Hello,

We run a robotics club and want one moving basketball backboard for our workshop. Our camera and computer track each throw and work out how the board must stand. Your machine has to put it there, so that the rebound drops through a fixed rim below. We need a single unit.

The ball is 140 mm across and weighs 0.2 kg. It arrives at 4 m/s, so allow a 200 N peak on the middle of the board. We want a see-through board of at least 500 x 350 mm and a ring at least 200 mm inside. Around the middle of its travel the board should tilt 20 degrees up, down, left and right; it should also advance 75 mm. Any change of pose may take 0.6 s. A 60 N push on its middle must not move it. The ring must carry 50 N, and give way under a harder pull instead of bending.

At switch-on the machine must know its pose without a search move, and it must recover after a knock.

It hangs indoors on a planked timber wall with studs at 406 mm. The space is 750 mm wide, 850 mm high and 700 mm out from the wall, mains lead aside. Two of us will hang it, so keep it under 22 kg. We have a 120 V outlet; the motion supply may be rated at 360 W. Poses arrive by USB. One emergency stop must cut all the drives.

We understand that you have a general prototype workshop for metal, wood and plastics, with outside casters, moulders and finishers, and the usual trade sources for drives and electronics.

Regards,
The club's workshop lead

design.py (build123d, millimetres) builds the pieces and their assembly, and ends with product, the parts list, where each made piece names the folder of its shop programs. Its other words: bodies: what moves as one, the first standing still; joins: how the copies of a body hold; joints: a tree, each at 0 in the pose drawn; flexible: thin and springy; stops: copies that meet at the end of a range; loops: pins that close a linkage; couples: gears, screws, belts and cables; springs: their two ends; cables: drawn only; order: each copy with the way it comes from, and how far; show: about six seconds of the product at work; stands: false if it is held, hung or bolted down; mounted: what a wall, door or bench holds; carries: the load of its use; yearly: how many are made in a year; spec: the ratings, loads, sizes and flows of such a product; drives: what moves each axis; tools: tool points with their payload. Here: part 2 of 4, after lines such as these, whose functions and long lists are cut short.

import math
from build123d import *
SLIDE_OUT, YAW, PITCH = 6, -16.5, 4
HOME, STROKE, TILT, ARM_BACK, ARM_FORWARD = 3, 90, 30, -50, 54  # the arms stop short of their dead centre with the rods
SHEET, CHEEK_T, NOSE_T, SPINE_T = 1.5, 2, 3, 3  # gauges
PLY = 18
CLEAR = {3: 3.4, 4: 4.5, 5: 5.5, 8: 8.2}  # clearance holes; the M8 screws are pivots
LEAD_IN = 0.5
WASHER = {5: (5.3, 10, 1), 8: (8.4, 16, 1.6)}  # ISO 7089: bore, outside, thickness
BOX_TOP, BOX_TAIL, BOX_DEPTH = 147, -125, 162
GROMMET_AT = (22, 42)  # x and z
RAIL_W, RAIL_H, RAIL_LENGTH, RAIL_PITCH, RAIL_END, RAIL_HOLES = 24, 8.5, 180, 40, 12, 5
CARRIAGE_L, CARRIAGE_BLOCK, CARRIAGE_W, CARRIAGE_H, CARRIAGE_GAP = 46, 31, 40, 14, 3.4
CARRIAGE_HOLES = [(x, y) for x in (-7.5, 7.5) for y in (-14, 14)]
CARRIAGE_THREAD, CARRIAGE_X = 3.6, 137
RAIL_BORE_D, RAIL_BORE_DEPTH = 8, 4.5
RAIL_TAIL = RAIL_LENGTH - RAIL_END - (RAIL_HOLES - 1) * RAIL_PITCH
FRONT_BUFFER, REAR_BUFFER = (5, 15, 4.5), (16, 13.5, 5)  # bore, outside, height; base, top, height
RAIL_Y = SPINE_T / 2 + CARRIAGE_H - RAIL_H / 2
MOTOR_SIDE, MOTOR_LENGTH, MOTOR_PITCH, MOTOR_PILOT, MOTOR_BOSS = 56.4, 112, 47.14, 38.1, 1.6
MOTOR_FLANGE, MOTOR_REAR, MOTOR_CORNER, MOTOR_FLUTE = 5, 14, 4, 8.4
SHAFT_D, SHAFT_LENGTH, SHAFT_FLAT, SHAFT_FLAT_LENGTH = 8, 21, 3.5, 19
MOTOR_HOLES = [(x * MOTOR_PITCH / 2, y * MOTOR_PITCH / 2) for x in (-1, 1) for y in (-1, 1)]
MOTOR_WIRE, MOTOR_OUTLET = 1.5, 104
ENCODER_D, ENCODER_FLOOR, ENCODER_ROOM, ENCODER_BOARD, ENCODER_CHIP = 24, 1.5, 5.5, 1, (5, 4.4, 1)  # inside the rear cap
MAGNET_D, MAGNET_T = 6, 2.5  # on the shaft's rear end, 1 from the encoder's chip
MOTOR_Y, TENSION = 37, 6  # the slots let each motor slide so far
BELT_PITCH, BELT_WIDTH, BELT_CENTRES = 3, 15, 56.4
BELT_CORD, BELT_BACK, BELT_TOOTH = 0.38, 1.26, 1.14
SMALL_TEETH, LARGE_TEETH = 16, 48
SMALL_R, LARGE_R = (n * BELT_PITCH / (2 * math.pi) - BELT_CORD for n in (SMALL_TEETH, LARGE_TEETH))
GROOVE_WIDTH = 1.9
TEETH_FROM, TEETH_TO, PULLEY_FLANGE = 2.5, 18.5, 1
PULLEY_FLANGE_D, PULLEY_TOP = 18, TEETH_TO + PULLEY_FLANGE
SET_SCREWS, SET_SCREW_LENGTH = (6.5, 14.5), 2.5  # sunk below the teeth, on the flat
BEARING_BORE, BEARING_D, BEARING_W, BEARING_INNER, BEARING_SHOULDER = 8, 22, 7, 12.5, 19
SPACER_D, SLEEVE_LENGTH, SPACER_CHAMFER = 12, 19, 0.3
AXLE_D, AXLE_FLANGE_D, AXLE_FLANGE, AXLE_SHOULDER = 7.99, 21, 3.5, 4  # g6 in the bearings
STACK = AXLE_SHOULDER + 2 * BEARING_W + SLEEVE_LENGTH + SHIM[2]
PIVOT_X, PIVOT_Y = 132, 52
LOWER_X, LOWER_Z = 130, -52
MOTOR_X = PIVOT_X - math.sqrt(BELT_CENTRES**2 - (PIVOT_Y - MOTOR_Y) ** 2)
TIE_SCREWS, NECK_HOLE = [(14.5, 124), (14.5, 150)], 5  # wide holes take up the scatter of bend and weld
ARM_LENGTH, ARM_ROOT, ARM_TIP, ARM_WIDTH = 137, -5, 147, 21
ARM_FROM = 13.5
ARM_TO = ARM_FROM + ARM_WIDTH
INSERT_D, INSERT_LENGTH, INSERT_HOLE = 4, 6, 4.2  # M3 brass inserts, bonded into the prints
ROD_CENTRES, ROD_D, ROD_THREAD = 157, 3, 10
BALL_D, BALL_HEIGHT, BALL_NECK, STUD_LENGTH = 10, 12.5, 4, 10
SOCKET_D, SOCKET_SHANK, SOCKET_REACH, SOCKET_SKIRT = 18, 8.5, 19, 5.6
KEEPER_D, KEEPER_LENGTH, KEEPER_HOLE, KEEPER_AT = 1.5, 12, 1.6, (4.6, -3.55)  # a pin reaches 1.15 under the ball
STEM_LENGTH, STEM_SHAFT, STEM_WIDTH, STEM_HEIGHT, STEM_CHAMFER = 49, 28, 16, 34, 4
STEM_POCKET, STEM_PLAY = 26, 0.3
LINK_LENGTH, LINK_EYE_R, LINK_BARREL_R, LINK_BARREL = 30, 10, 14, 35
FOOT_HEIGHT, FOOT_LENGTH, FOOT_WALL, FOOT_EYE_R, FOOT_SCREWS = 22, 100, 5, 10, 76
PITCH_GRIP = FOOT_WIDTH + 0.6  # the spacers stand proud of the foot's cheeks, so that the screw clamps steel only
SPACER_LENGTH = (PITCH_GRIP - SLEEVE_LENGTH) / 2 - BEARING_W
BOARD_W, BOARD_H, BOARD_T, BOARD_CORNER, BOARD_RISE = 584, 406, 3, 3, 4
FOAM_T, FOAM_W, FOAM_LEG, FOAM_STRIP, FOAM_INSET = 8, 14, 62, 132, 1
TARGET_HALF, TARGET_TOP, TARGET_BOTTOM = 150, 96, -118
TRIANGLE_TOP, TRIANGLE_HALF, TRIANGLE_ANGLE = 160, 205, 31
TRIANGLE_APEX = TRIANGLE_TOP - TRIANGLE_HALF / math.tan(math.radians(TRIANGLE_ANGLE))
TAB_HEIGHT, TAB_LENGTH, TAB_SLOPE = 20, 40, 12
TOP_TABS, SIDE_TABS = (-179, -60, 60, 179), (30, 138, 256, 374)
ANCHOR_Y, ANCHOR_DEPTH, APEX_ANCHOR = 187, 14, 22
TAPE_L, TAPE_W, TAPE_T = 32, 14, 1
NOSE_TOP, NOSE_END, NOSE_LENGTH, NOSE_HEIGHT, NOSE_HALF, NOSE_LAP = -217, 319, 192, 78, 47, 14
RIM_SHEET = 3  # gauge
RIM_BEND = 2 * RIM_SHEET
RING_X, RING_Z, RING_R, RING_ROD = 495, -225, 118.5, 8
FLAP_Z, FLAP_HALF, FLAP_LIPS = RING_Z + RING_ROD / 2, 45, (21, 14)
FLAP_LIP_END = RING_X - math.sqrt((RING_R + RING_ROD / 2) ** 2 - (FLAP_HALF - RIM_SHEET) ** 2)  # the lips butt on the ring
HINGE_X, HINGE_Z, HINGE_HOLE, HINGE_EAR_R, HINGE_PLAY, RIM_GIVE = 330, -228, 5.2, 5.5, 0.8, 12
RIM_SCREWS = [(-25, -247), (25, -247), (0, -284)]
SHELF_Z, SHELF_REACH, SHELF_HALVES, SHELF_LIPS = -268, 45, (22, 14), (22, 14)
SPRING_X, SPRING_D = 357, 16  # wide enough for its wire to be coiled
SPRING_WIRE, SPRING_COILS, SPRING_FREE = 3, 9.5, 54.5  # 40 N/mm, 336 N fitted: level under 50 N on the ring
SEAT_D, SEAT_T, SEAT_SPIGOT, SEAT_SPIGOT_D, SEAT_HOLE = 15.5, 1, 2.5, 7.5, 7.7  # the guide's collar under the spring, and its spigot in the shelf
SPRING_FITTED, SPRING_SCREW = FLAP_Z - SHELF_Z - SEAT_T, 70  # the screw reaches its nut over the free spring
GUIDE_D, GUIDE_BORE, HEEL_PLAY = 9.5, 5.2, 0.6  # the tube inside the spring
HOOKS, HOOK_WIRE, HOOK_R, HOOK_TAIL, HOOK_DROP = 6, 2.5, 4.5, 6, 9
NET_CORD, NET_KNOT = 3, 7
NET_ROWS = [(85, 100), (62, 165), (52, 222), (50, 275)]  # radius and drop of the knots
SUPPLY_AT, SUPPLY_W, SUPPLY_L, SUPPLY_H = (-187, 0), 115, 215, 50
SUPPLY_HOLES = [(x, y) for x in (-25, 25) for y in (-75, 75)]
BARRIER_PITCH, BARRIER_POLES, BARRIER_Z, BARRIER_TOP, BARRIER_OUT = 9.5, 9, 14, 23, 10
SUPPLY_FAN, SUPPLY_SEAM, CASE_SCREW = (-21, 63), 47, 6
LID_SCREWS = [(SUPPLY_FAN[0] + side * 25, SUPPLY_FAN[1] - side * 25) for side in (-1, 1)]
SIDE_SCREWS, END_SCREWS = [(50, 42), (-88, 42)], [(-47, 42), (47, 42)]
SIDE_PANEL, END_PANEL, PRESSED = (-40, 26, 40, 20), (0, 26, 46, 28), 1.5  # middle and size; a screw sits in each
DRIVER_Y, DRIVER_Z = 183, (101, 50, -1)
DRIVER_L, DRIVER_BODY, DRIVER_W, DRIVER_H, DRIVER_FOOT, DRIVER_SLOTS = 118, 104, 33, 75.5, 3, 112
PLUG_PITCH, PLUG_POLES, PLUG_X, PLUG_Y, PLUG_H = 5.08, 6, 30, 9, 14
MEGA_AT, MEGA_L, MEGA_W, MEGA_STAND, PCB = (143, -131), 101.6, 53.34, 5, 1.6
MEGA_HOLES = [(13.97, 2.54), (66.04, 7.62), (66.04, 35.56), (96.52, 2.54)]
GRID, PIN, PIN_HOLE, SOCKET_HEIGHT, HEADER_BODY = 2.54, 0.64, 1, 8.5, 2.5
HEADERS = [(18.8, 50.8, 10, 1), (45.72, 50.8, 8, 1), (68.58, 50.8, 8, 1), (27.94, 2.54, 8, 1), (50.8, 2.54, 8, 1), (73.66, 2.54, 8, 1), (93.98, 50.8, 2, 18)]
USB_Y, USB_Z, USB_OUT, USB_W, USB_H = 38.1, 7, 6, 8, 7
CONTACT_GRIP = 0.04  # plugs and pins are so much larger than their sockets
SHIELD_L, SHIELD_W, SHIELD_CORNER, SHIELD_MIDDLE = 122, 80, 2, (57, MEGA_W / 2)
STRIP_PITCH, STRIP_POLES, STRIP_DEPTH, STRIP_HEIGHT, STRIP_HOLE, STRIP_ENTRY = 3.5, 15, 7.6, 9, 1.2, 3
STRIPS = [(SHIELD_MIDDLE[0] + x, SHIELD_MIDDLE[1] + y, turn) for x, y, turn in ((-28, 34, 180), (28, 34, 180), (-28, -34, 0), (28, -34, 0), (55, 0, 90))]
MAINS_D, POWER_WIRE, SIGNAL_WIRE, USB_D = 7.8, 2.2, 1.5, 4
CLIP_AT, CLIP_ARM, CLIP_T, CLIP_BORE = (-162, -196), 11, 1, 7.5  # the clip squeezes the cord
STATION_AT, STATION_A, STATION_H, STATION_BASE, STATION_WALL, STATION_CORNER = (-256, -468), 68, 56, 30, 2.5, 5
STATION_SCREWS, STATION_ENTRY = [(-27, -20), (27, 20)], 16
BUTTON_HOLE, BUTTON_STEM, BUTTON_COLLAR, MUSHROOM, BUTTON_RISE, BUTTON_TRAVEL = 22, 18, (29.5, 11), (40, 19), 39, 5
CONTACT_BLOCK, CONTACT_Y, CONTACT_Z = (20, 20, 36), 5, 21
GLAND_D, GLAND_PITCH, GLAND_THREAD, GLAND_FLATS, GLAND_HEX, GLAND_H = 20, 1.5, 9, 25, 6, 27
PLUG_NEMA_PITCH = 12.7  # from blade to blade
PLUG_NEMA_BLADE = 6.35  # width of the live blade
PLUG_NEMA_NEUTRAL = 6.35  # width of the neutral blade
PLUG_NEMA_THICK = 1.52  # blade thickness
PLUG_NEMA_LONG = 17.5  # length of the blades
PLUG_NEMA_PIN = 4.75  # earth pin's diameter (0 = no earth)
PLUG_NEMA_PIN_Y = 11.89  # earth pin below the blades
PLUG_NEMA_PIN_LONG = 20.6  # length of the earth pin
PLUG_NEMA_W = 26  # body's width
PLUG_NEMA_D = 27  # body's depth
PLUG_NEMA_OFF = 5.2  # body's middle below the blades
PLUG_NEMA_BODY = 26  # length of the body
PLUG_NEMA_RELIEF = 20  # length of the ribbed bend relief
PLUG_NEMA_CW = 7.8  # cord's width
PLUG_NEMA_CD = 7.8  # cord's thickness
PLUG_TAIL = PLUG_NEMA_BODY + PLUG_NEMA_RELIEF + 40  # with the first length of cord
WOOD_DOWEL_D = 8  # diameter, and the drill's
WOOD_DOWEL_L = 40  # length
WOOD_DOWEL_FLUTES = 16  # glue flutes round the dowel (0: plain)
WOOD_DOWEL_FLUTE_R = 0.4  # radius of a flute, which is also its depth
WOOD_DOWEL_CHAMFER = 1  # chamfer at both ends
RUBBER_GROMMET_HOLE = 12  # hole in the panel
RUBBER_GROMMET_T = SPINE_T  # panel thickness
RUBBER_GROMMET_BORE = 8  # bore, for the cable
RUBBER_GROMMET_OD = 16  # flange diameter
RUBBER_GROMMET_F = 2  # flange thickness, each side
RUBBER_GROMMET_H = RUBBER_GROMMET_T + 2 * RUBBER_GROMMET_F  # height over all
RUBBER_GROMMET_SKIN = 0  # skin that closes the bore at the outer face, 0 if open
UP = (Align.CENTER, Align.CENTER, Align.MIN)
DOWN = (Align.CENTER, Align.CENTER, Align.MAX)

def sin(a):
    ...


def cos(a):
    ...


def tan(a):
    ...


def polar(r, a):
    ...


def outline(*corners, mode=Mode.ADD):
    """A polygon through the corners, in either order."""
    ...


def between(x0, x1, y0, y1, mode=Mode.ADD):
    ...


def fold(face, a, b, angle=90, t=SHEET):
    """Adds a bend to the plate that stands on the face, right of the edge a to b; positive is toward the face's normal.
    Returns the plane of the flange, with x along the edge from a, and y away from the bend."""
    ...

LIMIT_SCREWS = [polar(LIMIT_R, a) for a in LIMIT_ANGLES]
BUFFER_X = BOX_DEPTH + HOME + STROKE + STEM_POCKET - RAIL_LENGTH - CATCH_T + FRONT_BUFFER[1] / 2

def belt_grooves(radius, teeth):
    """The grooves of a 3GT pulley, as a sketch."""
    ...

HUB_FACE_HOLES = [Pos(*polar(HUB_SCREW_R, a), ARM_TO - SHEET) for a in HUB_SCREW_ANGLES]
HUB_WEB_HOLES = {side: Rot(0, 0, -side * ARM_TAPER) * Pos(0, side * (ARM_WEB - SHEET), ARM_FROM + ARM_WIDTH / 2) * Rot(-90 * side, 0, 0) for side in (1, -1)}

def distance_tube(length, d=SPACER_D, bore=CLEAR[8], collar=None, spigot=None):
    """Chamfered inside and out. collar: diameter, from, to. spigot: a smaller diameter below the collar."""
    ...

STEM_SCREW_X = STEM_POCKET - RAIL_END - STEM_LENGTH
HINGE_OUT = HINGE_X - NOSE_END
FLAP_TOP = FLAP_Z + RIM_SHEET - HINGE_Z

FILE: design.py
def make_rim_flap():
    """The hinged channel that the ring is welded under, about the hinge axis."""
    top = Plane((0, 0, FLAP_TOP), x_dir=(0, 1, 0), z_dir=(0, 0, -1))
    heel = HEEL_PLAY - (HINGE_OUT - RIM_SHEET - (FLAP_LIPS[0] - FLAP_TOP) * sin(RIM_GIVE)) / cos(RIM_GIVE)
    half, toe, ring = FLAP_HALF - RIM_BEND, FLAP_LIP_END - HINGE_X, RING_X - HINGE_X
    deep, shallow = (lip - RIM_BEND for lip in FLAP_LIPS)
    with BuildPart() as flap:
        with BuildSketch(top):
            between(-half, half, heel, ring)
            with Locations((0, ring)):
                Circle(RING_R - 1, mode=Mode.SUBTRACT)
            with Locations((0, SPRING_X - HINGE_X - 0.5)):
                SlotCenterToCenter(1.5, CLEAR[5], rotation=90, mode=Mode.SUBTRACT)
        extrude(amount=RIM_SHEET)
        for a, b, first, last in (((-half, heel), (-half, toe), deep, shallow), ((half, toe), (half, heel), shallow, deep)):
            with BuildSketch(fold(top, a, b, t=RIM_SHEET)):
                outline((0, 0), (toe - heel, 0), (toe - heel, last), (0, first))
            extrude(amount=RIM_SHEET)
        with Locations(Plane.XZ):
            Hole(HINGE_HOLE / 2)
    return flap.part


def make_ring():
    with BuildPart() as ring:
        Torus(RING_R, RING_ROD / 2)
    return ring.part


HOOK_LEVEL = -HOOK_WIRE / 2 - HOOK_R


def make_net_hook():
    """A wire in three half turns; its two humps touch z = 0."""
    with BuildPart() as hook:
        with BuildLine(Plane.XZ):
            wire = Line((-3 * HOOK_R, HOOK_LEVEL - HOOK_TAIL), (-3 * HOOK_R, HOOK_LEVEL))
            for x, level, way, leg in ((-2 * HOOK_R, HOOK_LEVEL, 1, HOOK_DROP), (0, HOOK_LEVEL - HOOK_DROP, -1, HOOK_DROP), (2 * HOOK_R, HOOK_LEVEL, 1, HOOK_TAIL)):
                turn = ThreePointArc(wire @ 1, (x, level + way * HOOK_R), (x + HOOK_R, level))
                wire = Line(turn @ 1, (x + HOOK_R, level - way * leg))
        with BuildSketch(Plane((-3 * HOOK_R, 0, HOOK_LEVEL - HOOK_TAIL))):
            Circle(HOOK_WIRE / 2)
        sweep()
    return hook.part


def make_rim_spring():
    with BuildPart() as spring:
        Cylinder(SPRING_D / 2, SPRING_FITTED, align=UP)
        Hole(SPRING_D / 2 - SPRING_WIRE)
    return spring.part


GUIDE_COLLAR = (SEAT_D, SEAT_SPIGOT, SEAT_SPIGOT + SEAT_T)
GUIDE_LENGTH = round(SEAT_SPIGOT + HINGE_Z - SHELF_Z + (FLAP_Z - HINGE_Z) / cos(RIM_GIVE) - (SPRING_X - HINGE_X + GUIDE_D / 2) * tan(RIM_GIVE), 1)


def make_spring_guide():
    """Stands in the shelf, seats the spring and keeps it straight, and stops the flap when the rim has given fully."""
    return distance_tube(GUIDE_LENGTH, GUIDE_D, GUIDE_BORE, GUIDE_COLLAR, SEAT_SPIGOT_D)


HOOK_CIRCLE = math.sqrt(RING_R**2 - (2 * HOOK_R) ** 2)
HOOK_ANGLES = [(k + 0.5) * 360 / HOOKS for k in range(HOOKS)]


def make_net():
    """Knotted cord, about the middle of the ring; each top loop is hitched round the wire of a hook."""
    step = 180 / HOOKS
    wire_z, hitch = HOOK_LEVEL - HOOK_DROP - HOOK_R - RING_ROD / 2, (HOOK_WIRE + NET_CORD) / 2
    cords, knots = [], []
    for a in HOOK_ANGLES:
        knots.append(Vector(*polar(HOOK_CIRCLE, a), wire_z - hitch - NET_CORD))
        for row, (radius, drop) in enumerate(NET_ROWS):
            below = [Vector(*polar(radius, a + (row + side) * step), -drop) for side in (1, -1)]
            cords += [(knots[-1], knot) for knot in below]
            knots.append(below[0])
    with BuildPart() as net:
        with Locations(*knots):
            Sphere(NET_KNOT / 2)
        with Locations(*[Rot(0, 0, a) * Pos(HOOK_CIRCLE, 0, wire_z) * Rot(90, 0, 0) for a in HOOK_ANGLES]):
            Torus(hitch, NET_CORD / 2)
        add([Solid.make_cylinder(NET_CORD / 2, (b - a).length - 2, Plane(a + (b - a).normalized(), z_dir=b - a)) for a, b in cords])
    return net.part


# ---------------------------------------------------------------- bought drive parts


def motor_section(top, length):
    """A length of the motor behind its flange, with flutes at the corners that keep the nuts from turning."""
    with BuildPart() as block:
        with BuildSketch(Plane.XY.offset(top)):
            Rectangle(MOTOR_SIDE, MOTOR_SIDE)
            with PolarLocations(MOTOR_PITCH / math.sqrt(2) + 2, 4, 45):
                SlotCenterToCenter(7, MOTOR_FLUTE, mode=Mode.SUBTRACT)
        extrude(amount=-length)
    return block.part


MOTOR_LEADS = [((k - 1.5) * 2, -MOTOR_SIDE / 2 - 2, -MOTOR_OUTLET) for k in range(4)]
ENCODER_OUTLET = (6, -MOTOR_SIDE / 2 - 2, -MOTOR_OUTLET)


def make_motor_flange():
    with BuildPart() as flange:
        Box(MOTOR_SIDE, MOTOR_SIDE, MOTOR_FLANGE, align=DOWN)
        chamfer(flange.edges().filter_by(Axis.Z), MOTOR_CORNER)
        Cylinder(MOTOR_PILOT / 2, MOTOR_BOSS, align=UP)
        Hole(SHAFT_D / 2 + 0.05)
        with Locations(*MOTOR_HOLES):
            Hole(5.1 / 2)
    return flange.part


ROTOR_D = 30


def make_motor_stator():
    with BuildPart() as stator:
        add(motor_section(-MOTOR_FLANGE, MOTOR_LENGTH - MOTOR_FLANGE - MOTOR_REAR))
        Hole(ROTOR_D / 2 + 0.2)
    return stator.part


def make_motor_cap():
    with BuildPart() as cap:
        add(motor_section(MOTOR_REAR - MOTOR_LENGTH, MOTOR_REAR))
        with Locations((0, -MOTOR_SIDE / 2, -MOTOR_OUTLET)):  # outlet of the four leads and the encoder's
            Box(17, 4, 6)
        with Locations((0, 0, MOTOR_REAR - MOTOR_LENGTH)):
            Hole(SHAFT_D / 2 + 0.05, MOTOR_REAR - 4)
        with Locations((0, 0, ENCODER_FLOOR - MOTOR_LENGTH)):
            Cylinder(ENCODER_D / 2, ENCODER_ROOM, align=UP, mode=Mode.SUBTRACT)
    return cap.part


def make_motor_encoder():
    """Reads the shaft's angle within one turn. The shaft turns 312 deg between the arm's limits, so that is the arm's angle too."""
    with BuildPart() as encoder:
        with Locations((0, 0, ENCODER_FLOOR + ENCODER_BOARD - MOTOR_LENGTH)):
            Cylinder(ENCODER_D / 2, ENCODER_BOARD, align=DOWN)
            Box(*ENCODER_CHIP, align=UP)
    return encoder.part


def make_motor_rotor():
    rear = ENCODER_FLOOR + ENCODER_ROOM - MOTOR_LENGTH
    with BuildPart() as rotor:
        with Locations((0, 0, SHAFT_LENGTH)):
            Cylinder(SHAFT_D / 2, SHAFT_LENGTH - rear, align=DOWN)
        chamfer(rotor.edges().filter_by(GeomType.CIRCLE), LEAD_IN)
        with Locations((0, 0, rear)):
            Cylinder(MAGNET_D / 2, MAGNET_T, align=DOWN)
        with Locations((0, 0, -MOTOR_FLANGE - 0.1)):
            Cylinder(ROTOR_D / 2, MOTOR_LENGTH - MOTOR_FLANGE - MOTOR_REAR - 0.2, align=DOWN)
        with Locations((SHAFT_FLAT + SHAFT_D / 2, 0, SHAFT_LENGTH)):
            Box(SHAFT_D, SHAFT_D, SHAFT_FLAT_LENGTH, align=DOWN, mode=Mode.SUBTRACT)
    return rotor.part


def make_motor_pulley():
    """Without a hub: the D bore carries the torque, the set screws hold it along the shaft."""
    flange, bottom = PULLEY_FLANGE_D / 2, TEETH_FROM - PULLEY_FLANGE
    with BuildPart() as pulley:
        with BuildSketch(Plane.XZ):
            outline((0, bottom), (flange, bottom), (flange, TEETH_FROM), (SMALL_R, TEETH_FROM), (SMALL_R, TEETH_TO), (flange, TEETH_TO), (flange, PULLEY_TOP), (0, PULLEY_TOP))
        revolve(axis=Axis.Z)
        extrude(belt_grooves(SMALL_R, SMALL_TEETH), amount=TEETH_TO - TEETH_FROM, mode=Mode.SUBTRACT)
        with BuildSketch():
            Circle(SHAFT_D / 2)
            between(SHAFT_FLAT, SHAFT_D, -SHAFT_D, SHAFT_D, Mode.SUBTRACT)
        extrude(amount=PULLEY_TOP, mode=Mode.SUBTRACT)
        with Locations(*[Pos(0, 0, z) * Rot(0, 90, 0) for z in SET_SCREWS]):
            Cylinder(3 / 2, PULLEY_FLANGE_D, align=UP, mode=Mode.SUBTRACT)
    return pulley.part


def make_belt():
    """Round the large pulley at the origin and the small one on +x."""
    slope = math.degrees(math.asin((LARGE_R - SMALL_R) / BELT_CENTRES))
    run = BELT_CENTRES * cos(slope)
    with BuildPart() as belt:
        with BuildSketch():
            for grown, mode in ((BELT_BACK, Mode.ADD), (0, Mode.SUBTRACT)):
                (x0, y0), (x1, y1) = polar(LARGE_R + grown, 90 - slope), polar(SMALL_R + grown, 90 - slope)
                with BuildLine():
                    large = ThreePointArc((x0, y0), (-LARGE_R - grown, 0), (x0, -y0))
                    small = ThreePointArc((BELT_CENTRES + x1, -y1), (BELT_CENTRES + SMALL_R + grown, 0), (BELT_CENTRES + x1, y1))
                    Line(large @ 1, small @ 0)
                    Line(small @ 1, large @ 0)
                make_face(mode=mode)
            with Locations(*[Rot(0, 0, -side * slope) * Pos(s, side * LARGE_R) for side in (1, -1) for s in range(3 * BELT_PITCH, int(run) - BELT_PITCH, BELT_PITCH)]):
                SlotOverall(2 * BELT_TOOTH, GROOVE_WIDTH, rotation=90)  # teeth on the free runs only
        extrude(amount=BELT_WIDTH / 2, both=True)
    return belt.part


def rail_section(play):
    """The rail's section with its two ball tracks, grown by the play."""
    with BuildSketch(Plane.YZ) as section:
        between(-RAIL_W / 2 - play, RAIL_W / 2 + play, -play, RAIL_H + play)
        with Locations((-RAIL_W / 2, RAIL_H - 2.5), (RAIL_W / 2, RAIL_H - 2.5)):
            Circle(1.2 - play, mode=Mode.SUBTRACT)
    return section.sketch


def make_rail():
    """From its front end toward -x, on z = 0."""
    with BuildPart() as rail:
        extrude(rail_section(0), amount=-RAIL_LENGTH)
        with Locations(*[(-RAIL_END - k * RAIL_PITCH, 0, RAIL_H) for k in range(RAIL_HOLES)]):
            CounterBoreHole(CLEAR[4] / 2, RAIL_BORE_D / 2, RAIL_BORE_DEPTH)
    return rail.part


def make_carriage():
    with BuildPart() as carriage:
        with Locations((0, 0, CARRIAGE_H)):
            Box(CARRIAGE_BLOCK, CARRIAGE_W, CARRIAGE_H - CARRIAGE_GAP, align=DOWN)
            with Locations(*CARRIAGE_HOLES):
                Hole(3 / 2, CARRIAGE_THREAD)
        extrude(rail_section(0.05), amount=CARRIAGE_L, both=True, mode=Mode.SUBTRACT)
    return carriage.part


def make_carriage_caps():
    with BuildPart() as caps:
        with BuildSketch(Plane.YZ.offset(CARRIAGE_BLOCK / 2), Plane.YZ.offset(-CARRIAGE_L / 2)):
            between(0.5 - CARRIAGE_W / 2, CARRIAGE_W / 2 - 0.5, CARRIAGE_GAP, CARRIAGE_H - 0.5)
        extrude(amount=(CARRIAGE_L - CARRIAGE_BLOCK) / 2)
        extrude(rail_section(0.05), amount=CARRIAGE_L, both=True, mode=Mode.SUBTRACT)
    return caps.part


def make_bearing_outer():
    with BuildPart() as ring:
        Cylinder(BEARING_D / 2, BEARING_W, align=UP)
        Hole(BEARING_INNER / 2 + 0.05)
        with Locations((0, 0, 0), (0, 0, BEARING_W)):  # the shields lie below the faces
            Cylinder(BEARING_SHOULDER / 2, 0.6, mode=Mode.SUBTRACT)
    return ring.part


def make_bearing_inner():
    return make_washer(BEARING_BORE, BEARING_INNER, BEARING_W)


def make_rear_buffer():
    base, top, height = REAR_BUFFER
    with BuildPart() as buffer:
        Cone(top / 2, base / 2, height, align=DOWN)
    return buffer.part


def make_ball_stud():
    with BuildPart() as stud:
        with BuildSketch():
            RegularPolygon(4, 6, major_radius=False)
        extrude(amount=2.5)
        Cylinder(5 / 2, STUD_LENGTH, align=DOWN)
        Cylinder(BALL_NECK / 2, BALL_HEIGHT, align=UP)
        with Locations((0, 0, BALL_HEIGHT)):
            Sphere(BALL_D / 2)
    return stud.part


# ---------------------------------------------------------------- electrics


def make_supply():
    lid, side, end = Plane.XY.offset(SUPPLY_H), Plane.YZ.offset(-SUPPLY_W / 2), Plane.XZ.offset(-SUPPLY_L / 2)
    with BuildPart() as supply:
        Box(SUPPLY_W, SUPPLY_L, SUPPLY_H, align=UP)
        fillet(supply.edges().filter_by(Axis.Y), 1.5)
        with Locations((0, -SUPPLY_L / 2, 6)):  # recess for the terminals
            Box(SUPPLY_W - 4, 2 * BARRIER_OUT, SUPPLY_H - 8, align=UP, mode=Mode.SUBTRACT)
        with BuildSketch(lid):  # fan grille and louvres
            with Locations(SUPPLY_FAN):
                for outer, inner, first_spoke in ((29, 24.5, 0), (20.5, 16, 30)):
                    Circle(outer)
                    Circle(inner, mode=Mode.SUBTRACT)
                    with PolarLocations((outer + inner) / 2, 6, first_spoke):
                        Rectangle(7, 3, mode=Mode.SUBTRACT)
                with GridLocations(8, 10, 2, 2):
                    Rectangle(3, 2)
            with Locations((0, -72)):
                with GridLocations(52, 8, 2, 5):
                    SlotOverall(27, 3)
        extrude(amount=-6, mode=Mode.SUBTRACT)
        with BuildSketch(side):  # vents in the side
            with Locations((70, 19), (76, 16), (82, 19)):
                Rectangle(3, 3)
            with Locations((5, 9)):
                with GridLocations(7, 0, 22, 1):
                    Rectangle(3, 3)
            with Locations((-93, 22)):
                with GridLocations(7, 0, 3, 1):
                    SlotOverall(24, 2.5, rotation=90)
        extrude(amount=2, mode=Mode.SUBTRACT)
        for face, (u, v, wide, high) in ((side, SIDE_PANEL), (end, END_PANEL)):  # pressed panels
            with BuildSketch(face):
                with Locations((u, v)):
                    RectangleRounded(wide, high, 3)
            extrude(amount=PRESSED, mode=Mode.SUBTRACT)
        for face, screws in ((lid, LID_SCREWS), (side, SIDE_SCREWS), (end, END_SCREWS), (side.offset(PRESSED), [SIDE_PANEL[:2]]), (end.offset(PRESSED), [END_PANEL[:2]])):
            with BuildSketch(face):  # flush heads of the case's screws
                with Locations(*screws):
                    Circle(CASE_SCREW / 2 + 0.4)
                    Circle(CASE_SCREW / 2, mode=Mode.SUBTRACT)
                    cross_recess(CASE_SCREW / 2)
            extrude(amount=0.8, both=True, mode=Mode.SUBTRACT)
        with BuildSketch(Plane.XY.offset(SUPPLY_SEAM)):  # seam of the lid
            Rectangle(SUPPLY_W + 1, SUPPLY_L + 1)
            Rectangle(SUPPLY_W - 1, SUPPLY_L - 1, mode=Mode.SUBTRACT)
        extrude(amount=0.5, mode=Mode.SUBTRACT)
        with Locations(*SUPPLY_HOLES):
            Cylinder(4 / 2, 6, align=UP, mode=Mode.SUBTRACT)
    return supply.part


BARRIER_TERMINALS = [((k - (BARRIER_POLES - 1) / 2) * BARRIER_PITCH, -SUPPLY_L / 2 - BARRIER_OUT, BARRIER_Z) for k in range(BARRIER_POLES)]


def make_supply_terminals():
    """From the left: three of +V, three of -V, earth, neutral, live."""
    with BuildPart() as strip:
        with Locations((0, -SUPPLY_L / 2, 6)):
            Box(BARRIER_POLES * BARRIER_PITCH, 2 * BARRIER_OUT, BARRIER_Z - 4, align=UP)
            with GridLocations(BARRIER_PITCH, 0, BARRIER_POLES + 1, 1):
                Box(1.5, 2 * BARRIER_OUT, BARRIER_TOP - 6, align=UP)
        with Locations(*[(x, y + 5, z + 2) for x, y, z in BARRIER_TERMINALS]):
            Cylinder(3.3, 2.5, align=UP)
    return strip.part


def make_terminal_cover():
    width, skirt = BARRIER_POLES * BARRIER_PITCH + 1.5, BARRIER_Z + 1.5  # the skirt shuts the poles in front, down to the wires
    with BuildPart() as cover:
        with Locations((0, -SUPPLY_L / 2, BARRIER_TOP)):
            Box(width, 2 * BARRIER_OUT, 1, align=UP)
        with Locations((0, -SUPPLY_L / 2 - BARRIER_OUT - 0.5, skirt)):
            Box(width, 1, BARRIER_TOP + 1 - skirt, align=UP)
    return cover.part


STATION_ENTRIES = [Pos(0, 0, STATION_ENTRY) * Rot(0, side * 90, 0) * Pos(0, 0, STATION_A / 2) * Rot(0, 0, 30) for side in (1, -1)]


def station_shell(height):
    with BuildPart() as shell:
        with BuildSketch():
            RectangleRounded(STATION_A, STATION_A, STATION_CORNER)
        extrude(amount=height)
        with BuildSketch(Plane.XY.offset(STATION_WALL)):
            RectangleRounded(STATION_A - 2 * STATION_WALL, STATION_A - 2 * STATION_WALL, STATION_CORNER - STATION_WALL)
        extrude(amount=height, mode=Mode.SUBTRACT)
    return shell.part


def make_station_base():
    with BuildPart() as base:
        add(station_shell(STATION_BASE))
        with Locations(*STATION_SCREWS):
            Hole(CLEAR[4] / 2)
        with Locations(*STATION_ENTRIES):
            Hole(GLAND_D / 2 + 0.1, 2 * STATION_WALL)
    return base.part


def make_station_lid():
    with BuildPart() as lid:
        add(under(STATION_H) * station_shell(STATION_H - STATION_BASE))
        fillet(lid.edges().group_by(Axis.Z)[-1], 2)
        Hole(BUTTON_HOLE / 2)
        with Locations((0, 0, STATION_H)):
            with GridLocations(STATION_A - 13, STATION_A - 13, 2, 2):  # its four captive screws
                Hole(3, 1.5)
    return lid.part


def make_stop_switch():
    """The button's collar, with two normally closed contacts under the lid."""
    with BuildPart() as switch:
        with Locations((0, 0, STATION_H)):
            Cylinder(BUTTON_COLLAR[0] / 2, BUTTON_COLLAR[1], align=UP)
            Cylinder(BUTTON_HOLE / 2, STATION_WALL, align=DOWN)
        with Locations((0, 0, STATION_H - STATION_WALL)):
            Box(*CONTACT_BLOCK, align=DOWN)
        with Locations((0, 0, STATION_H + BUTTON_COLLAR[1])):
            Hole(BUTTON_STEM / 2 + 0.1, 2 * BUTTON_TRAVEL)
    return switch.part


def make_stop_button():
    with BuildPart() as button:
        with Locations((0, 0, STATION_H + BUTTON_RISE)):
            Cylinder(MUSHROOM[0] / 2, MUSHROOM[1], align=DOWN)
            Cylinder(BUTTON_STEM / 2, BUTTON_RISE - BUTTON_COLLAR[1] + BUTTON_TRAVEL, align=DOWN)
        fillet(button.edges().group_by(Axis.Z)[-1], MUSHROOM[1] / 2)
    return button.part


def make_gland():
    """Tightened on the cord."""
    with BuildPart() as gland:
        Cylinder(GLAND_FLATS / 2 - 1, GLAND_H, align=UP)
        fillet(gland.edges().group_by(Axis.Z)[-1], GLAND_HEX)
        with BuildSketch(Plane.XY, Plane.XY.offset(1.5 * GLAND_HEX)):
            RegularPolygon(GLAND_FLATS / 2, 6, major_radius=False)
        extrude(amount=GLAND_HEX)
        Cylinder(GLAND_D / 2, GLAND_THREAD, align=DOWN)
        Hole(MAINS_D / 2)
    return gland.part


def make_gland_nut():
    with BuildPart() as nut:
        with BuildSketch():
            RegularPolygon(GLAND_FLATS / 2, 6, major_radius=False)
        extrude(amount=GLAND_HEX)
        Hole(GLAND_D / 2)
    return nut.part


def make_plug_nema_body():
    with BuildPart() as body:
        with BuildSketch():
            with Locations((0, -PLUG_NEMA_OFF)):
                RectangleRounded(PLUG_NEMA_W, PLUG_NEMA_D, min(PLUG_NEMA_W, PLUG_NEMA_D) * 0.3)
        extrude(amount=5)
        with BuildSketch(Plane.XY.offset(5)):
            with Locations((0, -PLUG_NEMA_OFF)):
                RectangleRounded(PLUG_NEMA_W, PLUG_NEMA_D, min(PLUG_NEMA_W, PLUG_NEMA_D) * 0.3)
        with BuildSketch(Plane.XY.offset(PLUG_NEMA_BODY)):
            with Locations((0, -PLUG_NEMA_OFF)):
                RectangleRounded(PLUG_NEMA_CW + 7, PLUG_NEMA_CD + 5, (PLUG_NEMA_CD + 5) * 0.4)
        loft()  # the grip narrows towards the cord
        for k in range(5):
            with BuildSketch(Plane.XY.offset(PLUG_NEMA_BODY + (k + 0.4) * PLUG_NEMA_RELIEF / 5)):
                with Locations((0, -PLUG_NEMA_OFF)):
                    RectangleRounded(PLUG_NEMA_CW + 5 - 0.6 * k, PLUG_NEMA_CD + 4 - 0.5 * k, (PLUG_NEMA_CD + 4 - 0.5 * k) * 0.45)
            extrude(amount=PLUG_NEMA_RELIEF / 5 * 0.6)  # ribs of the bend relief
        for wide, high in ((2, PLUG_NEMA_BODY + PLUG_NEMA_RELIEF), (0, PLUG_TAIL)):
            with BuildSketch(Plane.XY.offset(PLUG_NEMA_BODY - 1)):
                with Locations((0, -PLUG_NEMA_OFF)):
                    RectangleRounded(PLUG_NEMA_CW + wide, PLUG_NEMA_CD + wide, (PLUG_NEMA_CD + wide) * 0.49)
            extrude(amount=high - PLUG_NEMA_BODY + 1)
    return body.part


def make_plug_nema_contacts():
    with BuildPart() as contacts:
        for x, wide in ((-PLUG_NEMA_PITCH / 2, PLUG_NEMA_NEUTRAL), (PLUG_NEMA_PITCH / 2, PLUG_NEMA_BLADE)):
            with BuildSketch(Plane.YZ.offset(x)):
                with Locations((0, -PLUG_NEMA_LONG / 2)):
                    Rectangle(wide, PLUG_NEMA_LONG)
                with Locations((0, -11.7)):
                    Circle(1.6, mode=Mode.SUBTRACT)
            extrude(amount=PLUG_NEMA_THICK / 2, both=True)
        tips = contacts.faces().group_by(Axis.Z)[0].edges()
        chamfer(tips, 0.5)
        if PLUG_NEMA_PIN:
            with Locations((0, -PLUG_NEMA_PIN_Y, -PLUG_NEMA_PIN_LONG / 2)):
                Cylinder(PLUG_NEMA_PIN / 2, PLUG_NEMA_PIN_LONG)
            fillet(contacts.faces().sort_by(Axis.Z)[0].edges(), PLUG_NEMA_PIN * 0.4)  # round nose
    return contacts.part


def make_driver():
    with BuildPart() as driver:
        with BuildSketch():
            Rectangle(DRIVER_L, DRIVER_W)
            with GridLocations(DRIVER_L, 0, 2, 1):
                SlotCenterToCenter(DRIVER_L - DRIVER_SLOTS, 4, mode=Mode.SUBTRACT)
        extrude(amount=DRIVER_FOOT)
        Box(DRIVER_BODY, DRIVER_W, DRIVER_H, align=UP)
        with Locations(*[(0, -DRIVER_W / 2, z) for z in range(7, 72, 7)]):  # fins of the heat sink
            Box(DRIVER_BODY, 12, 4.5, mode=Mode.SUBTRACT)
        with Locations(*[(side * DRIVER_BODY / 2, 6, z) for side in (-1, 1) for z in range(14, 64, 4)]):  # vents
            Box(3, 11, 1.8, mode=Mode.SUBTRACT)
        with Locations((0, PLUG_Y, DRIVER_H)):  # switches for current and microsteps
            Box(21, 7, 3, align=UP)
    return driver.part


PLUG_ENTRIES = [(k - (PLUG_POLES - 1) / 2) * PLUG_PITCH for k in range(PLUG_POLES)]


def make_driver_plug():
    with BuildPart() as plug:
        with BuildSketch(Plane.YZ):
            outline((-6, 0), (6, 0), (6, PLUG_H - 2), (3, PLUG_H), (-6, PLUG_H))
        extrude(amount=PLUG_POLES * PLUG_PITCH / 2 + 1, both=True)
        with Locations(*[(x, 0, PLUG_H) for x in PLUG_ENTRIES]):
            Box(3, 3, 2, align=DOWN, mode=Mode.SUBTRACT)
        with Locations(*[Pos(x, 6, PLUG_H / 2) * Rot(-90, 0, 0) for x in PLUG_ENTRIES]):
            Hole(1.8, 2)
    return plug.part


def header_pins(columns, rows):
    return [(i * GRID, -j * GRID) for j in range(rows) for i in range(columns)]


HEADER_PINS = [(x + u, y + v) for x, y, columns, rows in HEADERS for u, v in header_pins(columns, rows)]
STRIP_PINS = [((k - (STRIP_POLES - 1) / 2) * STRIP_PITCH, 0) for k in range(STRIP_POLES)]
STRIP_PLACES = [Pos(x, y, PCB) * Rot(0, 0, turn) for x, y, turn in STRIPS]


def make_controller():
    top = Plane.XY.offset(PCB)
    with BuildPart() as mega:
        with BuildSketch():
            between(0, MEGA_L, 0, MEGA_W)
            with Locations(*MEGA_HOLES):
                Circle(3.2 / 2, mode=Mode.SUBTRACT)
        extrude(amount=PCB)
        with BuildSketch(top):  # header sockets
            for x, y, columns, rows in HEADERS:
                between(x - GRID / 2, x + (columns - 0.5) * GRID, y - (rows - 0.5) * GRID, y + GRID / 2)
            with Locations(*HEADER_PINS):
                Rectangle(PIN - CONTACT_GRIP, PIN, mode=Mode.SUBTRACT)
        extrude(amount=SOCKET_HEIGHT)
        with Locations((8 - USB_OUT, USB_Y, PCB)):  # USB-B socket
            Box(16, 12, 10.5, align=UP)
        with Locations((-USB_OUT, USB_Y, USB_Z)):
            Box(16, USB_W - CONTACT_GRIP, USB_H, mode=Mode.SUBTRACT)
        with Locations((4, 9, PCB)):  # barrel jack
            Box(13, 9, 10.5, align=UP)
        with Locations((52, 27, PCB)):  # ATmega2560
            Box(14, 14, 1.2, align=UP)
    return mega.part


USB_PLUG = 24


def make_usb_plug():
    with BuildPart() as plug:
        with BuildSketch(Plane.YZ):
            RectangleRounded(12, 11, 2)
        extrude(amount=-USB_PLUG)
        with BuildSketch(Plane.YZ):
            Rectangle(USB_W, USB_H)
        extrude(amount=8)
    return plug.part

def make_shield():
    """Brings the controller's pins out to screw terminals. Its seven headers go into the Arduino Mega's sockets as one plug, and take no leads."""
    with BuildPart() as shield:
        with BuildSketch():
            with Locations(SHIELD_MIDDLE):
                RectangleRounded(SHIELD_L, SHIELD_W, SHIELD_CORNER)
            with Locations(*HEADER_PINS):
                Circle(PIN_HOLE / 2, mode=Mode.SUBTRACT)
            with Locations(*[Pos(x, y) * Rot(0, 0, turn) for x, y, turn in STRIPS]):
                with Locations(*STRIP_PINS):
                    Circle(STRIP_HOLE / 2, mode=Mode.SUBTRACT)
        extrude(amount=PCB)
    return shield.part


def make_header(columns, rows):
    with BuildPart() as header:
        with BuildSketch():
            between(-GRID / 2, (columns - 0.5) * GRID, (0.5 - rows) * GRID, GRID / 2)
        extrude(amount=-HEADER_BODY)
        with BuildSketch(Plane.XY.offset(3)):
            with Locations(*header_pins(columns, rows)):
                Rectangle(PIN, PIN)
        extrude(amount=-11.5)
    return header.part


def make_terminal_strip():
    """The wires come in from -y."""
    half = STRIP_DEPTH / 2
    with BuildPart() as strip:
        with BuildSketch(Plane.YZ):
            outline((-half, 0), (half, 0), (half, 6), (half - 1.5, STRIP_HEIGHT), (1.5 - half, STRIP_HEIGHT), (-half, 6))
        extrude(amount=STRIP_POLES * STRIP_PITCH / 2, both=True)
        with Locations(*STRIP_PINS):
            Box(0.75, 0.75, 3.5, align=DOWN)
            with Locations((0, -half, STRIP_ENTRY)):
                Box(2.4, 2, 2.8, mode=Mode.SUBTRACT)
            with Locations((0, 0, STRIP_HEIGHT)):
                Hole(1.3, 1.5)
    return strip.part


def make_rubber_grommet_grommet():
    with BuildPart() as grommet:
        with Locations((0, 0, RUBBER_GROMMET_F / 2), (0, 0, -RUBBER_GROMMET_T - RUBBER_GROMMET_F / 2)):
            Cylinder(RUBBER_GROMMET_OD / 2, RUBBER_GROMMET_F)
        fillet(grommet.edges(), 0.4 * RUBBER_GROMMET_F)
        with Locations((0, 0, -RUBBER_GROMMET_T / 2)):
            Cylinder(RUBBER_GROMMET_HOLE / 2, RUBBER_GROMMET_T)  # the groove that the panel sits in
        with Locations((0, 0, RUBBER_GROMMET_F - RUBBER_GROMMET_SKIN)):
            Cylinder(RUBBER_GROMMET_BORE / 2, RUBBER_GROMMET_H - RUBBER_GROMMET_SKIN, align=(Align.CENTER, Align.CENTER, Align.MAX), mode=Mode.SUBTRACT)
        rims = grommet.edges().filter_by(GeomType.CIRCLE).filter_by(lambda e: abs(e.radius - RUBBER_GROMMET_BORE / 2) < 0.01).sort_by(Axis.Z)
        fillet(rims[:1] if RUBBER_GROMMET_SKIN else rims, 0.2 * RUBBER_GROMMET_F)
    return grommet.part


def make_cord_clip():
    with BuildPart() as clip:
        with BuildSketch(Plane.XZ):
            between(0, CLIP_ARM + 5, 0, 2 * CLIP_T)
            with Locations((0, CLIP_BORE / 2 + CLIP_T)):
                Circle(CLIP_BORE / 2 + CLIP_T)
                Circle(CLIP_BORE / 2, mode=Mode.SUBTRACT)
        extrude(amount=5, both=True)
        with Locations((CLIP_ARM, 0)):
            Hole(2)
    return clip.part


# ---------------------------------------------------------------- standard fasteners

CAP_HEAD = {3: (5.5, 2.5), 4: (7, 3), 5: (8.5, 4), 8: (13, 6)}  # ISO 4762: diameter, key
BUTTON_HEAD = {4: (7.6, 2.2, 2.5), 8: (14, 4.4, 5)}  # ISO 7380: diameter, height, key
PAN_HEAD = {2.9: (5.5, 2.4), 3.5: (6.6, 2.9), 4.2: (8, 3.5), 5: (9.5, 3.7), 6: (12, 4.6)}  # ISO 7045, ISO 7049: diameter, height
NUT = {4: (7, 3.2, 5), 5: (8, 4.7, 6.2), 8: (13, 6.8, 9.2)}  # lock nuts: across flats, height of the hexagon, height with insert


def make_cap_screw(d, length):
    head, key = CAP_HEAD[d]
    with BuildPart() as screw:
        Cylinder(head / 2, d, align=UP)
        Cylinder(d / 2, length, align=DOWN)
        rims = screw.edges().filter_by(GeomType.CIRCLE).sort_by(Axis.Z)
        chamfer([rims[0], rims[-1]], d / 10)
        with BuildSketch(Plane.XY.offset(d)):
            RegularPolygon(key / 2, 6, major_radius=False)
        extrude(amount=-0.55 * d, mode=Mode.SUBTRACT)
    return screw.part


def make_button_screw(d, length):
    head, height, key = BUTTON_HEAD[d]
    with BuildPart() as screw:
        with BuildSketch(Plane.XZ):
            with BuildLine():
                side = Polyline((0.2 * head, height), (0, height), (0, -length), (0.4 * d, -length), (d / 2, d / 10 - length), (d / 2, 0), (head / 2, 0), (head / 2, 0.15 * height))
                RadiusArc(side @ 0, side @ 1, 0.45 * head)
            make_face()
        revolve(axis=Axis.Z)
        with BuildSketch(Plane.XY.offset(height)):
            RegularPolygon(key / 2, 6, major_radius=False)
        extrude(amount=-0.6 * height, mode=Mode.SUBTRACT)
    return screw.part


def cross_recess(d):
    Rectangle(d, d / 4.5)
    Rectangle(d / 4.5, d)


def make_pan_screw(d, length, pointed=False):
    head, height = PAN_HEAD[d]
    tip, taper = (d / 10, 0.8 * d) if pointed else (0.4 * d, d / 10)
    with BuildPart() as screw:
        with BuildSketch(Plane.XZ) as section:
            outline((0, height), (0, -length), (tip, -length), (d / 2, taper - length), (d / 2, 0), (head / 2, 0), (head / 2, height))
            fillet(section.vertices().group_by(Axis.Y)[-1].sort_by(Axis.X)[-1], 0.55 * height)
        revolve(axis=Axis.Z)
        with BuildSketch(Plane.XY.offset(height)):
            cross_recess(d)
        extrude(amount=-0.6 * height, mode=Mode.SUBTRACT)
    return screw.part


def make_countersunk_screw(d, length):
    with BuildPart() as screw:
        with BuildSketch(Plane.XZ):
            outline((0, 0), (0, -length), (0.4 * d, -length), (d / 2, d / 10 - length), (d / 2, -0.62 * d), (1.12 * d, 0))
        revolve(axis=Axis.Z)
        with BuildSketch():
            RegularPolygon(0.3 * d, 6, major_radius=False)
        extrude(amount=-0.44 * d, mode=Mode.SUBTRACT)
    return screw.part


def make_wood_screw(d, length):
    with BuildPart() as screw:
        with BuildSketch(Plane.XZ):
            outline((0, 0), (0, -length), (0.2, -length), (d / 2, 1.2 * d - length), (d / 2, -d / 2), (d, 0))
        revolve(axis=Axis.Z)
        with BuildSketch():
            cross_recess(d)
        extrude(amount=-0.45 * d, mode=Mode.SUBTRACT)
    return screw.part


def make_set_screw(d, length):
    with BuildPart() as screw:
        Cylinder(d / 2, length, align=DOWN)
        chamfer(screw.edges().sort_by(Axis.Z)[0], 0.12 * d)
        with BuildSketch():
            RegularPolygon(d / 4, 6, major_radius=False)
        extrude(amount=-d / 2, mode=Mode.SUBTRACT)
    return screw.part


def make_lock_nut(d):
    flats, height, with_insert = NUT[d]
    with BuildPart() as nut:
        with BuildSketch():
            RegularPolygon(flats / 2, 6, major_radius=False)
        extrude(amount=height)
        with BuildSketch(Plane.XZ):
            outline((0, 0), (0.48 * flats, 0), (0.6 * flats, 0.12 * height), (0.6 * flats, 0.88 * height), (0.48 * flats, height), (0, height))
        revolve(axis=Axis.Z, mode=Mode.INTERSECT)
        with Locations((0, 0, height)):
            Cone(0.47 * flats, 0.4 * flats, with_insert - height, align=UP)
        Hole(d / 2)
    return nut.part


def make_keeper_pin():
    with BuildPart() as pin:
        Cylinder(KEEPER_D / 2, KEEPER_LENGTH, align=UP)
        chamfer(pin.edges().filter_by(GeomType.CIRCLE), KEEPER_D / 10)
    return pin.part


def make_wood_dowel_dowel():
    with BuildPart() as dowel:
        with BuildSketch():
            Circle(WOOD_DOWEL_D / 2)
            for k in range(WOOD_DOWEL_FLUTES):
                a = 2 * math.pi * (k + 0.5) / WOOD_DOWEL_FLUTES
                with Locations((WOOD_DOWEL_D / 2 * math.cos(a), WOOD_DOWEL_D / 2 * math.sin(a))):
                    Circle(WOOD_DOWEL_FLUTE_R, mode=Mode.SUBTRACT)
        extrude(amount=WOOD_DOWEL_L / 2, both=True)
        with BuildPart(mode=Mode.INTERSECT):  # a wider rod whose chamfers trim the ends
            Cylinder(WOOD_DOWEL_D / 2 + 1, WOOD_DOWEL_L)
            chamfer(edges().filter_by(GeomType.CIRCLE), WOOD_DOWEL_CHAMFER + 1)
    return dowel.part


def make_insert():
    with BuildPart() as insert:
        Cylinder(INSERT_D / 2, INSERT_LENGTH, align=DOWN)
        Hole(3 / 2)
    return insert.part


def make_washer(bore, outside, thickness):
    with BuildPart() as washer:
        Cylinder(outside / 2, thickness, align=UP)
        Hole(bore / 2)
    return washer.part


# ---------------------------------------------------------------- places


def point(place, x=0, y=0, z=0):
    return (place * Pos(x, y, z)).position


def way(place, x=0, y=0, z=0):
    return point(place, x, y, z) - place.position


def lift(z):
    return Pos(0, 0, z)


def under(z):
    """Facing down from the height z."""
    return Pos(0, 0, z) * Rot(180, 0, 0)


WALL = lift(NET_ROWS[-1][1] + NET_KNOT / 2 - RING_Z)
PANEL = WALL * Plane.YZ.location
TOP = WALL * Plane((0, 0, BOX_TOP), x_dir=(0, -1, 0), z_dir=(0, 0, 1)).location  # y runs out of the wall
SPINE = WALL * Plane((0, -SPINE_T / 2, 0), x_dir=(0, 0, -1), z_dir=(0, -1, 0)).location  # likewise


def passive_leg(out, yaw, pitch):
    """The places of stem, link and foot."""
    stem = WALL * Pos(BOX_DEPTH + out + STEM_LENGTH, RAIL_Y, 0)
    link = stem * Rot(0, 0, yaw)
    return stem, link, link * Pos(LINK_LENGTH, 0, 0) * Rot(0, pitch, 0)


STEM, LINK, FOOT = passive_leg(SLIDE_OUT, YAW, PITCH)
PITCH_PIN = FOOT * Rot(90, 0, 0) * lift(-PITCH_GRIP / 2)
BOARD = FOOT * Pos(FOOT_HEIGHT, 0, BOARD_RISE) * Plane.YZ.location
RAIL = STEM * Pos(STEM_POCKET - STEM_LENGTH, RAIL_H / 2, 0) * Rot(90, 0, 0)
RAIL_STOP = RAIL * Pos(RAIL_TAIL - RAIL_LENGTH, 0, 0)
BUFFER = SPINE * Pos(0, BUFFER_X)
STEM_SCREW = STEM * Pos(STEM_SCREW_X, STEM_WIDTH / 2, 0) * Rot(-90, 0, 0)
CARRIAGE = WALL * Pos(CARRIAGE_X, RAIL_Y + RAIL_H / 2, 0) * Rot(90, 0, 0)

TOP_BAR = BOARD * Plane((0, TRIANGLE_TOP - SHEET, -TAPE_T), x_dir=(-1, 0, 0), z_dir=(0, 1, 0)).location
LEFT_BAR, RIGHT_BAR = (BOARD * Plane((0, TRIANGLE_APEX, -TAPE_T), x_dir=(sin(TRIANGLE_ANGLE), side * cos(TRIANGLE_ANGLE), 0),
                                     z_dir=(side * cos(TRIANGLE_ANGLE), -sin(TRIANGLE_ANGLE), 0)).location for side in (-1, 1))
TAPES = [bar * Pos(side * x, 0, TAB_HEIGHT - 1 - TAPE_W / 2) * Rot(-90, 0, 0)
         for bar, tabs, side in ((TOP_BAR, TOP_TABS, 1), (LEFT_BAR, SIDE_TABS, -1), (RIGHT_BAR, SIDE_TABS, 1)) for x in tabs]
FOAM_X, FOAM_Y = BOARD_W / 2 - FOAM_INSET, BOARD_H / 2 - FOAM_INSET
FOAM_CORNERS = [(-FOAM_X, -FOAM_Y, 0), (FOAM_X, -FOAM_Y, 90), (FOAM_X, FOAM_Y, 180), (-FOAM_X, FOAM_Y, 270), (-TARGET_HALF, TARGET_BOTTOM, 0), (TARGET_HALF, TARGET_BOTTOM, 90)]

# The three legs, in the order left, right, lower. At a pivot, z is its axis and x the arm when parallel to the wall.
LEGS = ("left", "right", "lower")
HANDS = (1, -1, 1)  # the sense about z in which the arm swings toward the player
PIVOTS = [TOP * Pos(PIVOT_Y, PIVOT_X), TOP * Pos(-PIVOT_Y, PIVOT_X) * Rot(0, 0, 180), SPINE * Pos(-LOWER_Z, LOWER_X)]
SHAFTS = [TOP * Pos(MOTOR_Y, MOTOR_X), TOP * Pos(-MOTOR_Y, MOTOR_X), SPINE * Pos(-LOWER_Z, LOWER_X - BELT_CENTRES)]
PLATES = (SHEET, SHEET, SPINE_T)
LIMITS = [(pivot * Pos(u, hand * v), t) for u, v in LIMIT_SCREWS for pivot, hand, t in zip(PIVOTS, HANDS, PLATES)]
MOTORS = [shaft * lift(-t) for shaft, t in zip(SHAFTS, PLATES)]
ROTORS = [shaft * Rot(0, 0, -90) for shaft in SHAFTS]  # flats toward the wall
PIVOT_WASHERS = [*[pivot * under(-t) for pivot, t in zip(PIVOTS, PLATES)], PIVOTS[2] * lift(STACK)]
AXLE_ENDS = [pivot * lift(STACK + t) for pivot, t in zip(PIVOTS, (SHEET, SHEET, WASHER[8][2]))]  # on the pivot plate, and on the lower arm's washer
BOARD_STUDS = [TOP_BAR * Pos(ANCHOR_Y, -ANCHOR_DEPTH, SHEET), TOP_BAR * Pos(-ANCHOR_Y, -ANCHOR_DEPTH, SHEET), LEFT_BAR * Pos(-APEX_ANCHOR, -ANCHOR_DEPTH, SHEET)]
BOARD_BALLS = [point(stud, z=BALL_HEIGHT) for stud in BOARD_STUDS]
# The belts of the upper motors pass over one slot each, which stays empty.
MOTOR_SCREWS = [(shaft * Pos(x, y) * Rot(0, 0, math.copysign(45, x * y)), t)
                for shaft, t, free in zip(SHAFTS, PLATES, (1, -1, 0)) for x, y in MOTOR_HOLES if not (y > 0 and x * free > 0)]


def arm_angle(pivot, hand, ball):
    """The swing toward the player at which the arm's ball lies one rod from the board's."""
    x, y, z = (pivot.inverse() * Pos(ball)).position
    reach, rise = math.hypot(x, y), z - ARM_TO - BALL_HEIGHT
    return math.degrees(math.atan2(hand * y, x) - math.acos((reach**2 + ARM_LENGTH**2 + rise**2 - ROD_CENTRES**2) / (2 * ARM_LENGTH * reach)))


def aimed(origin, target, up):
    """x runs from the origin to the target; z is as near to up as it can be."""
    along = (target - origin).normalized()
    return Plane(origin, x_dir=along, z_dir=up - along * up.dot(along)).location


SWINGS = [arm_angle(*leg) for leg in zip(PIVOTS, HANDS, BOARD_BALLS)]
HUBS = [pivot * Rot(0, 0, hand * swing) for pivot, hand, swing in zip(PIVOTS, HANDS, SWINGS)]
ARMS = [hub * lift(ARM_FROM + ARM_WIDTH / 2) for hub in HUBS]
ARM_COPIES = ("Arm-1", "Right arm-1", "Arm-2")
ARM_RANGES = [[round(end - swing, 1) for end in (ARM_BACK, ARM_FORWARD)] for swing in SWINGS]
ARM_SCREWS = [hub * hole * lift(SHEET) for hub, hand in zip(HUBS, HANDS) for hole in (*HUB_FACE_HOLES, HUB_WEB_HOLES[hand])]
ARM_STUDS = [hub * Pos(ARM_LENGTH, 0, ARM_TO) for hub in HUBS]
ARM_BALLS = [point(stud, z=BALL_HEIGHT) for stud in ARM_STUDS]
ARM_SOCKETS = [aimed(a, b, way(near, z=1) + way(far, z=1)) for a, b, near, far in zip(ARM_BALLS, BOARD_BALLS, ARM_STUDS, BOARD_STUDS)]
BOARD_SOCKETS = [socket * Pos(ROD_CENTRES, 0, 0) * Rot(0, 0, 180) for socket in ARM_SOCKETS]
INSERTS = [*[screw * lift(-SHEET) for screw in ARM_SCREWS], *[socket * Plane.YZ.offset(SOCKET_REACH).location for socket in ARM_SOCKETS + BOARD_SOCKETS]]
KEEPERS = [socket * Pos(-KEEPER_LENGTH / 2, *KEEPER_AT) * Rot(0, 90, 0) for socket in ARM_SOCKETS + BOARD_SOCKETS]
STUD_NUTS = [stud * under(-sheets * SHEET) for stud, sheets in zip(ARM_STUDS + BOARD_STUDS, (1, 1, 1, 1, 1, 2))]
BELTS = [aimed(pivot.position, shaft.position, way(pivot, z=1)) * lift((TEETH_FROM + TEETH_TO) / 2) for pivot, shaft in zip(PIVOTS, SHAFTS)]

STACKS = [*[pivot * lift(AXLE_SHOULDER) for pivot in PIVOTS], PITCH_PIN * lift(SPACER_LENGTH)]  # bearing, sleeve, bearing
BEARINGS = [*[stack * lift(z) for stack in STACKS for z in (0, BEARING_W + SLEEVE_LENGTH)], *[STEM * lift(z) for z in (-STEM_HEIGHT / 2, STEM_HEIGHT / 2 - BEARING_W)]]
SPACERS = [PITCH_PIN * lift(z) for z in (0, PITCH_GRIP - SPACER_LENGTH)]
TIES = [TOP * Pos(-y, x, STACK + SHEET) for y, x in TIE_SCREWS]

RIM_BOARD = PANEL * Pos(RAIL_Y, 0)
NOSE = WALL * Pos(NOSE_END, RAIL_Y, NOSE_TOP)
HINGE = WALL * Pos(HINGE_X, RAIL_Y, HINGE_Z)
HINGE_ENDS = [HINGE * Rot(turn, 0, 0) * lift(FLAP_HALF + 0.1) for turn in (90, -90)]  # the lock nut sets the end play
RING = WALL * Pos(RING_X, RAIL_Y, RING_Z)
SPRING = WALL * Pos(SPRING_X, RAIL_Y, SHELF_Z + SEAT_T)
SPRING_WASHER = SPRING * under(-SEAT_T - RIM_SHEET)
RIM_BOLTS = [PANEL * Pos(RAIL_Y + y, z, NOSE_END) for y, z in RIM_SCREWS]

SUPPLY = PANEL * Pos(*SUPPLY_AT)
STATION = PANEL * Pos(*STATION_AT, -PLY)
GLANDS = [STATION * place for place in STATION_ENTRIES]
MAINS = Pos(0, STATION_AT[0] - 210, PLUG_NEMA_D / 2) * Rot(-90, 0, 0) * Pos(0, PLUG_NEMA_OFF)
DRIVERS = [PANEL * Pos(DRIVER_Y, z) for z in DRIVER_Z]
POWER_PLUGS, SIGNAL_PLUGS = ([driver * Pos(side * PLUG_X, PLUG_Y, DRIVER_H) for driver in DRIVERS] for side in (-1, 1))
MEGA = PANEL * Pos(*MEGA_AT, MEGA_STAND)
SHIELD = MEGA * lift(PCB + SOCKET_HEIGHT + HEADER_BODY)
USB = MEGA * Pos(-USB_OUT, USB_Y, USB_Z)


def posed(out, yaw, pitch):
    """The turns of the three arms that bring the board to that pose."""
    move = passive_leg(out, yaw, pitch)[2] * FOOT.inverse()
    return {f"{leg} arm": round(arm_angle(pivot, hand, point(move, *ball)) - swing, 1) for leg, pivot, hand, ball, swing in zip(LEGS, PIVOTS, HANDS, BOARD_BALLS, SWINGS)}


# ---------------------------------------------------------------- wiring

OUT, RIGHT, ABOVE = Vector(1, 0, 0), Vector(0, 1, 0), Vector(0, 0, 1)


def lead(d, colour, *stations):
    return {"d": d, "finish": f"{colour} plastic", "through": [["frame", at, Vector(along).normalized()] for at, along in stations]}


def at(x, y, z):
    return point(WALL, x, y, z)


def entry(plug, pole, aside=0):
    return point(plug, PLUG_ENTRIES[pole], aside, PLUG_H - 2)


def into_power_plug(driver, pole):
    """Up the inner side of a driver and over into its plug: B-, B+, A-, A+, +V, -V."""
    end = entry(POWER_PLUGS[driver], pole)
    side = DRIVER_Y - DRIVER_L / 2 - 6 - 2.6 * pole
    return [(Vector(62, side, end.Z), OUT), (Vector(end.X + 18 + 3 * pole, (side + end.Y) / 2, end.Z), RIGHT), (end, -OUT)]


def power_leads():
    leads = []
    for driver, z in enumerate(DRIVER_Z):
        starts = [point(SUPPLY, *BARRIER_TERMINALS[3 * pole + 2 - driver]) for pole in (0, 1)]
        hang, step = (starts[0].Y + starts[1].Y) / 2, 2.6 * driver
        for pole, (colour, start) in enumerate(zip(("red", "black"), starts)):
            x = 11.6 - 2.6 * pole
            leads.append(lead(POWER_WIRE, colour, (start, -ABOVE), (at(x + 3, hang, -160), -ABOVE), (at(x + 2, hang, -200), -ABOVE), (at(x, -160, -238 - step), RIGHT),
                              (at(x, -30, -200 - step), (0, 1, 0.4)), (at(x, 82 + step, -110), ABOVE), (at(x, 82 + step, z - 30), ABOVE), *into_power_plug(driver, 4 + pole)))
    return leads


def motor_leads():
    leads = []
    x, z = GROMMET_AT[0] + 1.3, GROMMET_AT[1]
    for pole, (colour, a, b) in enumerate((("blue", -1, -1), ("red", -1, 1), ("green", 1, -1), ("black", 1, 1))):
        routes = ([(at(x + a, -10, z + b), RIGHT), (at(x + a, 10, z + b), RIGHT), (at(x + a, 70, 85 + 2 * b), (0.2, 1, 0.8))],
                  [(at(x + 5 + a, 64, z + 4 + b), RIGHT)],
                  [(at(x + 1 + a, 106 - b, -26), ABOVE)])
        for driver, (motor, route) in enumerate(zip(MOTORS, routes)):
            leads.append(lead(MOTOR_WIRE, colour, (point(motor, *MOTOR_LEADS[pole]), -OUT), *route, *into_power_plug(driver, pole)))
    return leads


def signal_leads():
    """Signal plugs, from the inner side: ENA-, ENA+, DIR-, DIR+, PUL-, PUL+. The returns are chained from plug to plug."""
    def from_shield(colour, terminal, end, rise):
        start = point(SHIELD * STRIP_PLACES[1], -STRIP_PINS[terminal][0], 1 - STRIP_DEPTH / 2, STRIP_ENTRY)
        return lead(SIGNAL_WIRE, colour, (start, ABOVE), (start + Vector(40, 14, 24), OUT),
                    (Vector(end.X + rise, (start.Y + end.Y) / 2 + 16, (start.Z + end.Z) / 2 + 14), ABOVE), (end, -OUT))

    def jumper(a, b):
        return lead(SIGNAL_WIRE, "black", (a, OUT), (a + OUT * 5, OUT), ((a + b) / 2 + OUT * (5 + (b - a).length / 2), b - a), (b + OUT * 5, -OUT), (b, -OUT))

    leads = [from_shield("red", 3 + 3 * driver + k, entry(plug, pole), 38 - 7 * driver) for driver, plug in enumerate(SIGNAL_PLUGS) for k, pole in enumerate((1, 3, 5))]
    returns = [entry(plug, pole, aside * SIGNAL_WIRE / 2) for plug in reversed(SIGNAL_PLUGS) for pole in (4, 2, 0) for aside in (-1, 1)]
    return [*leads, from_shield("black", STRIP_POLES - 1, returns[0], 20), *[jumper(a, b) for a, b in zip(returns[1::2], returns[2::2])]]
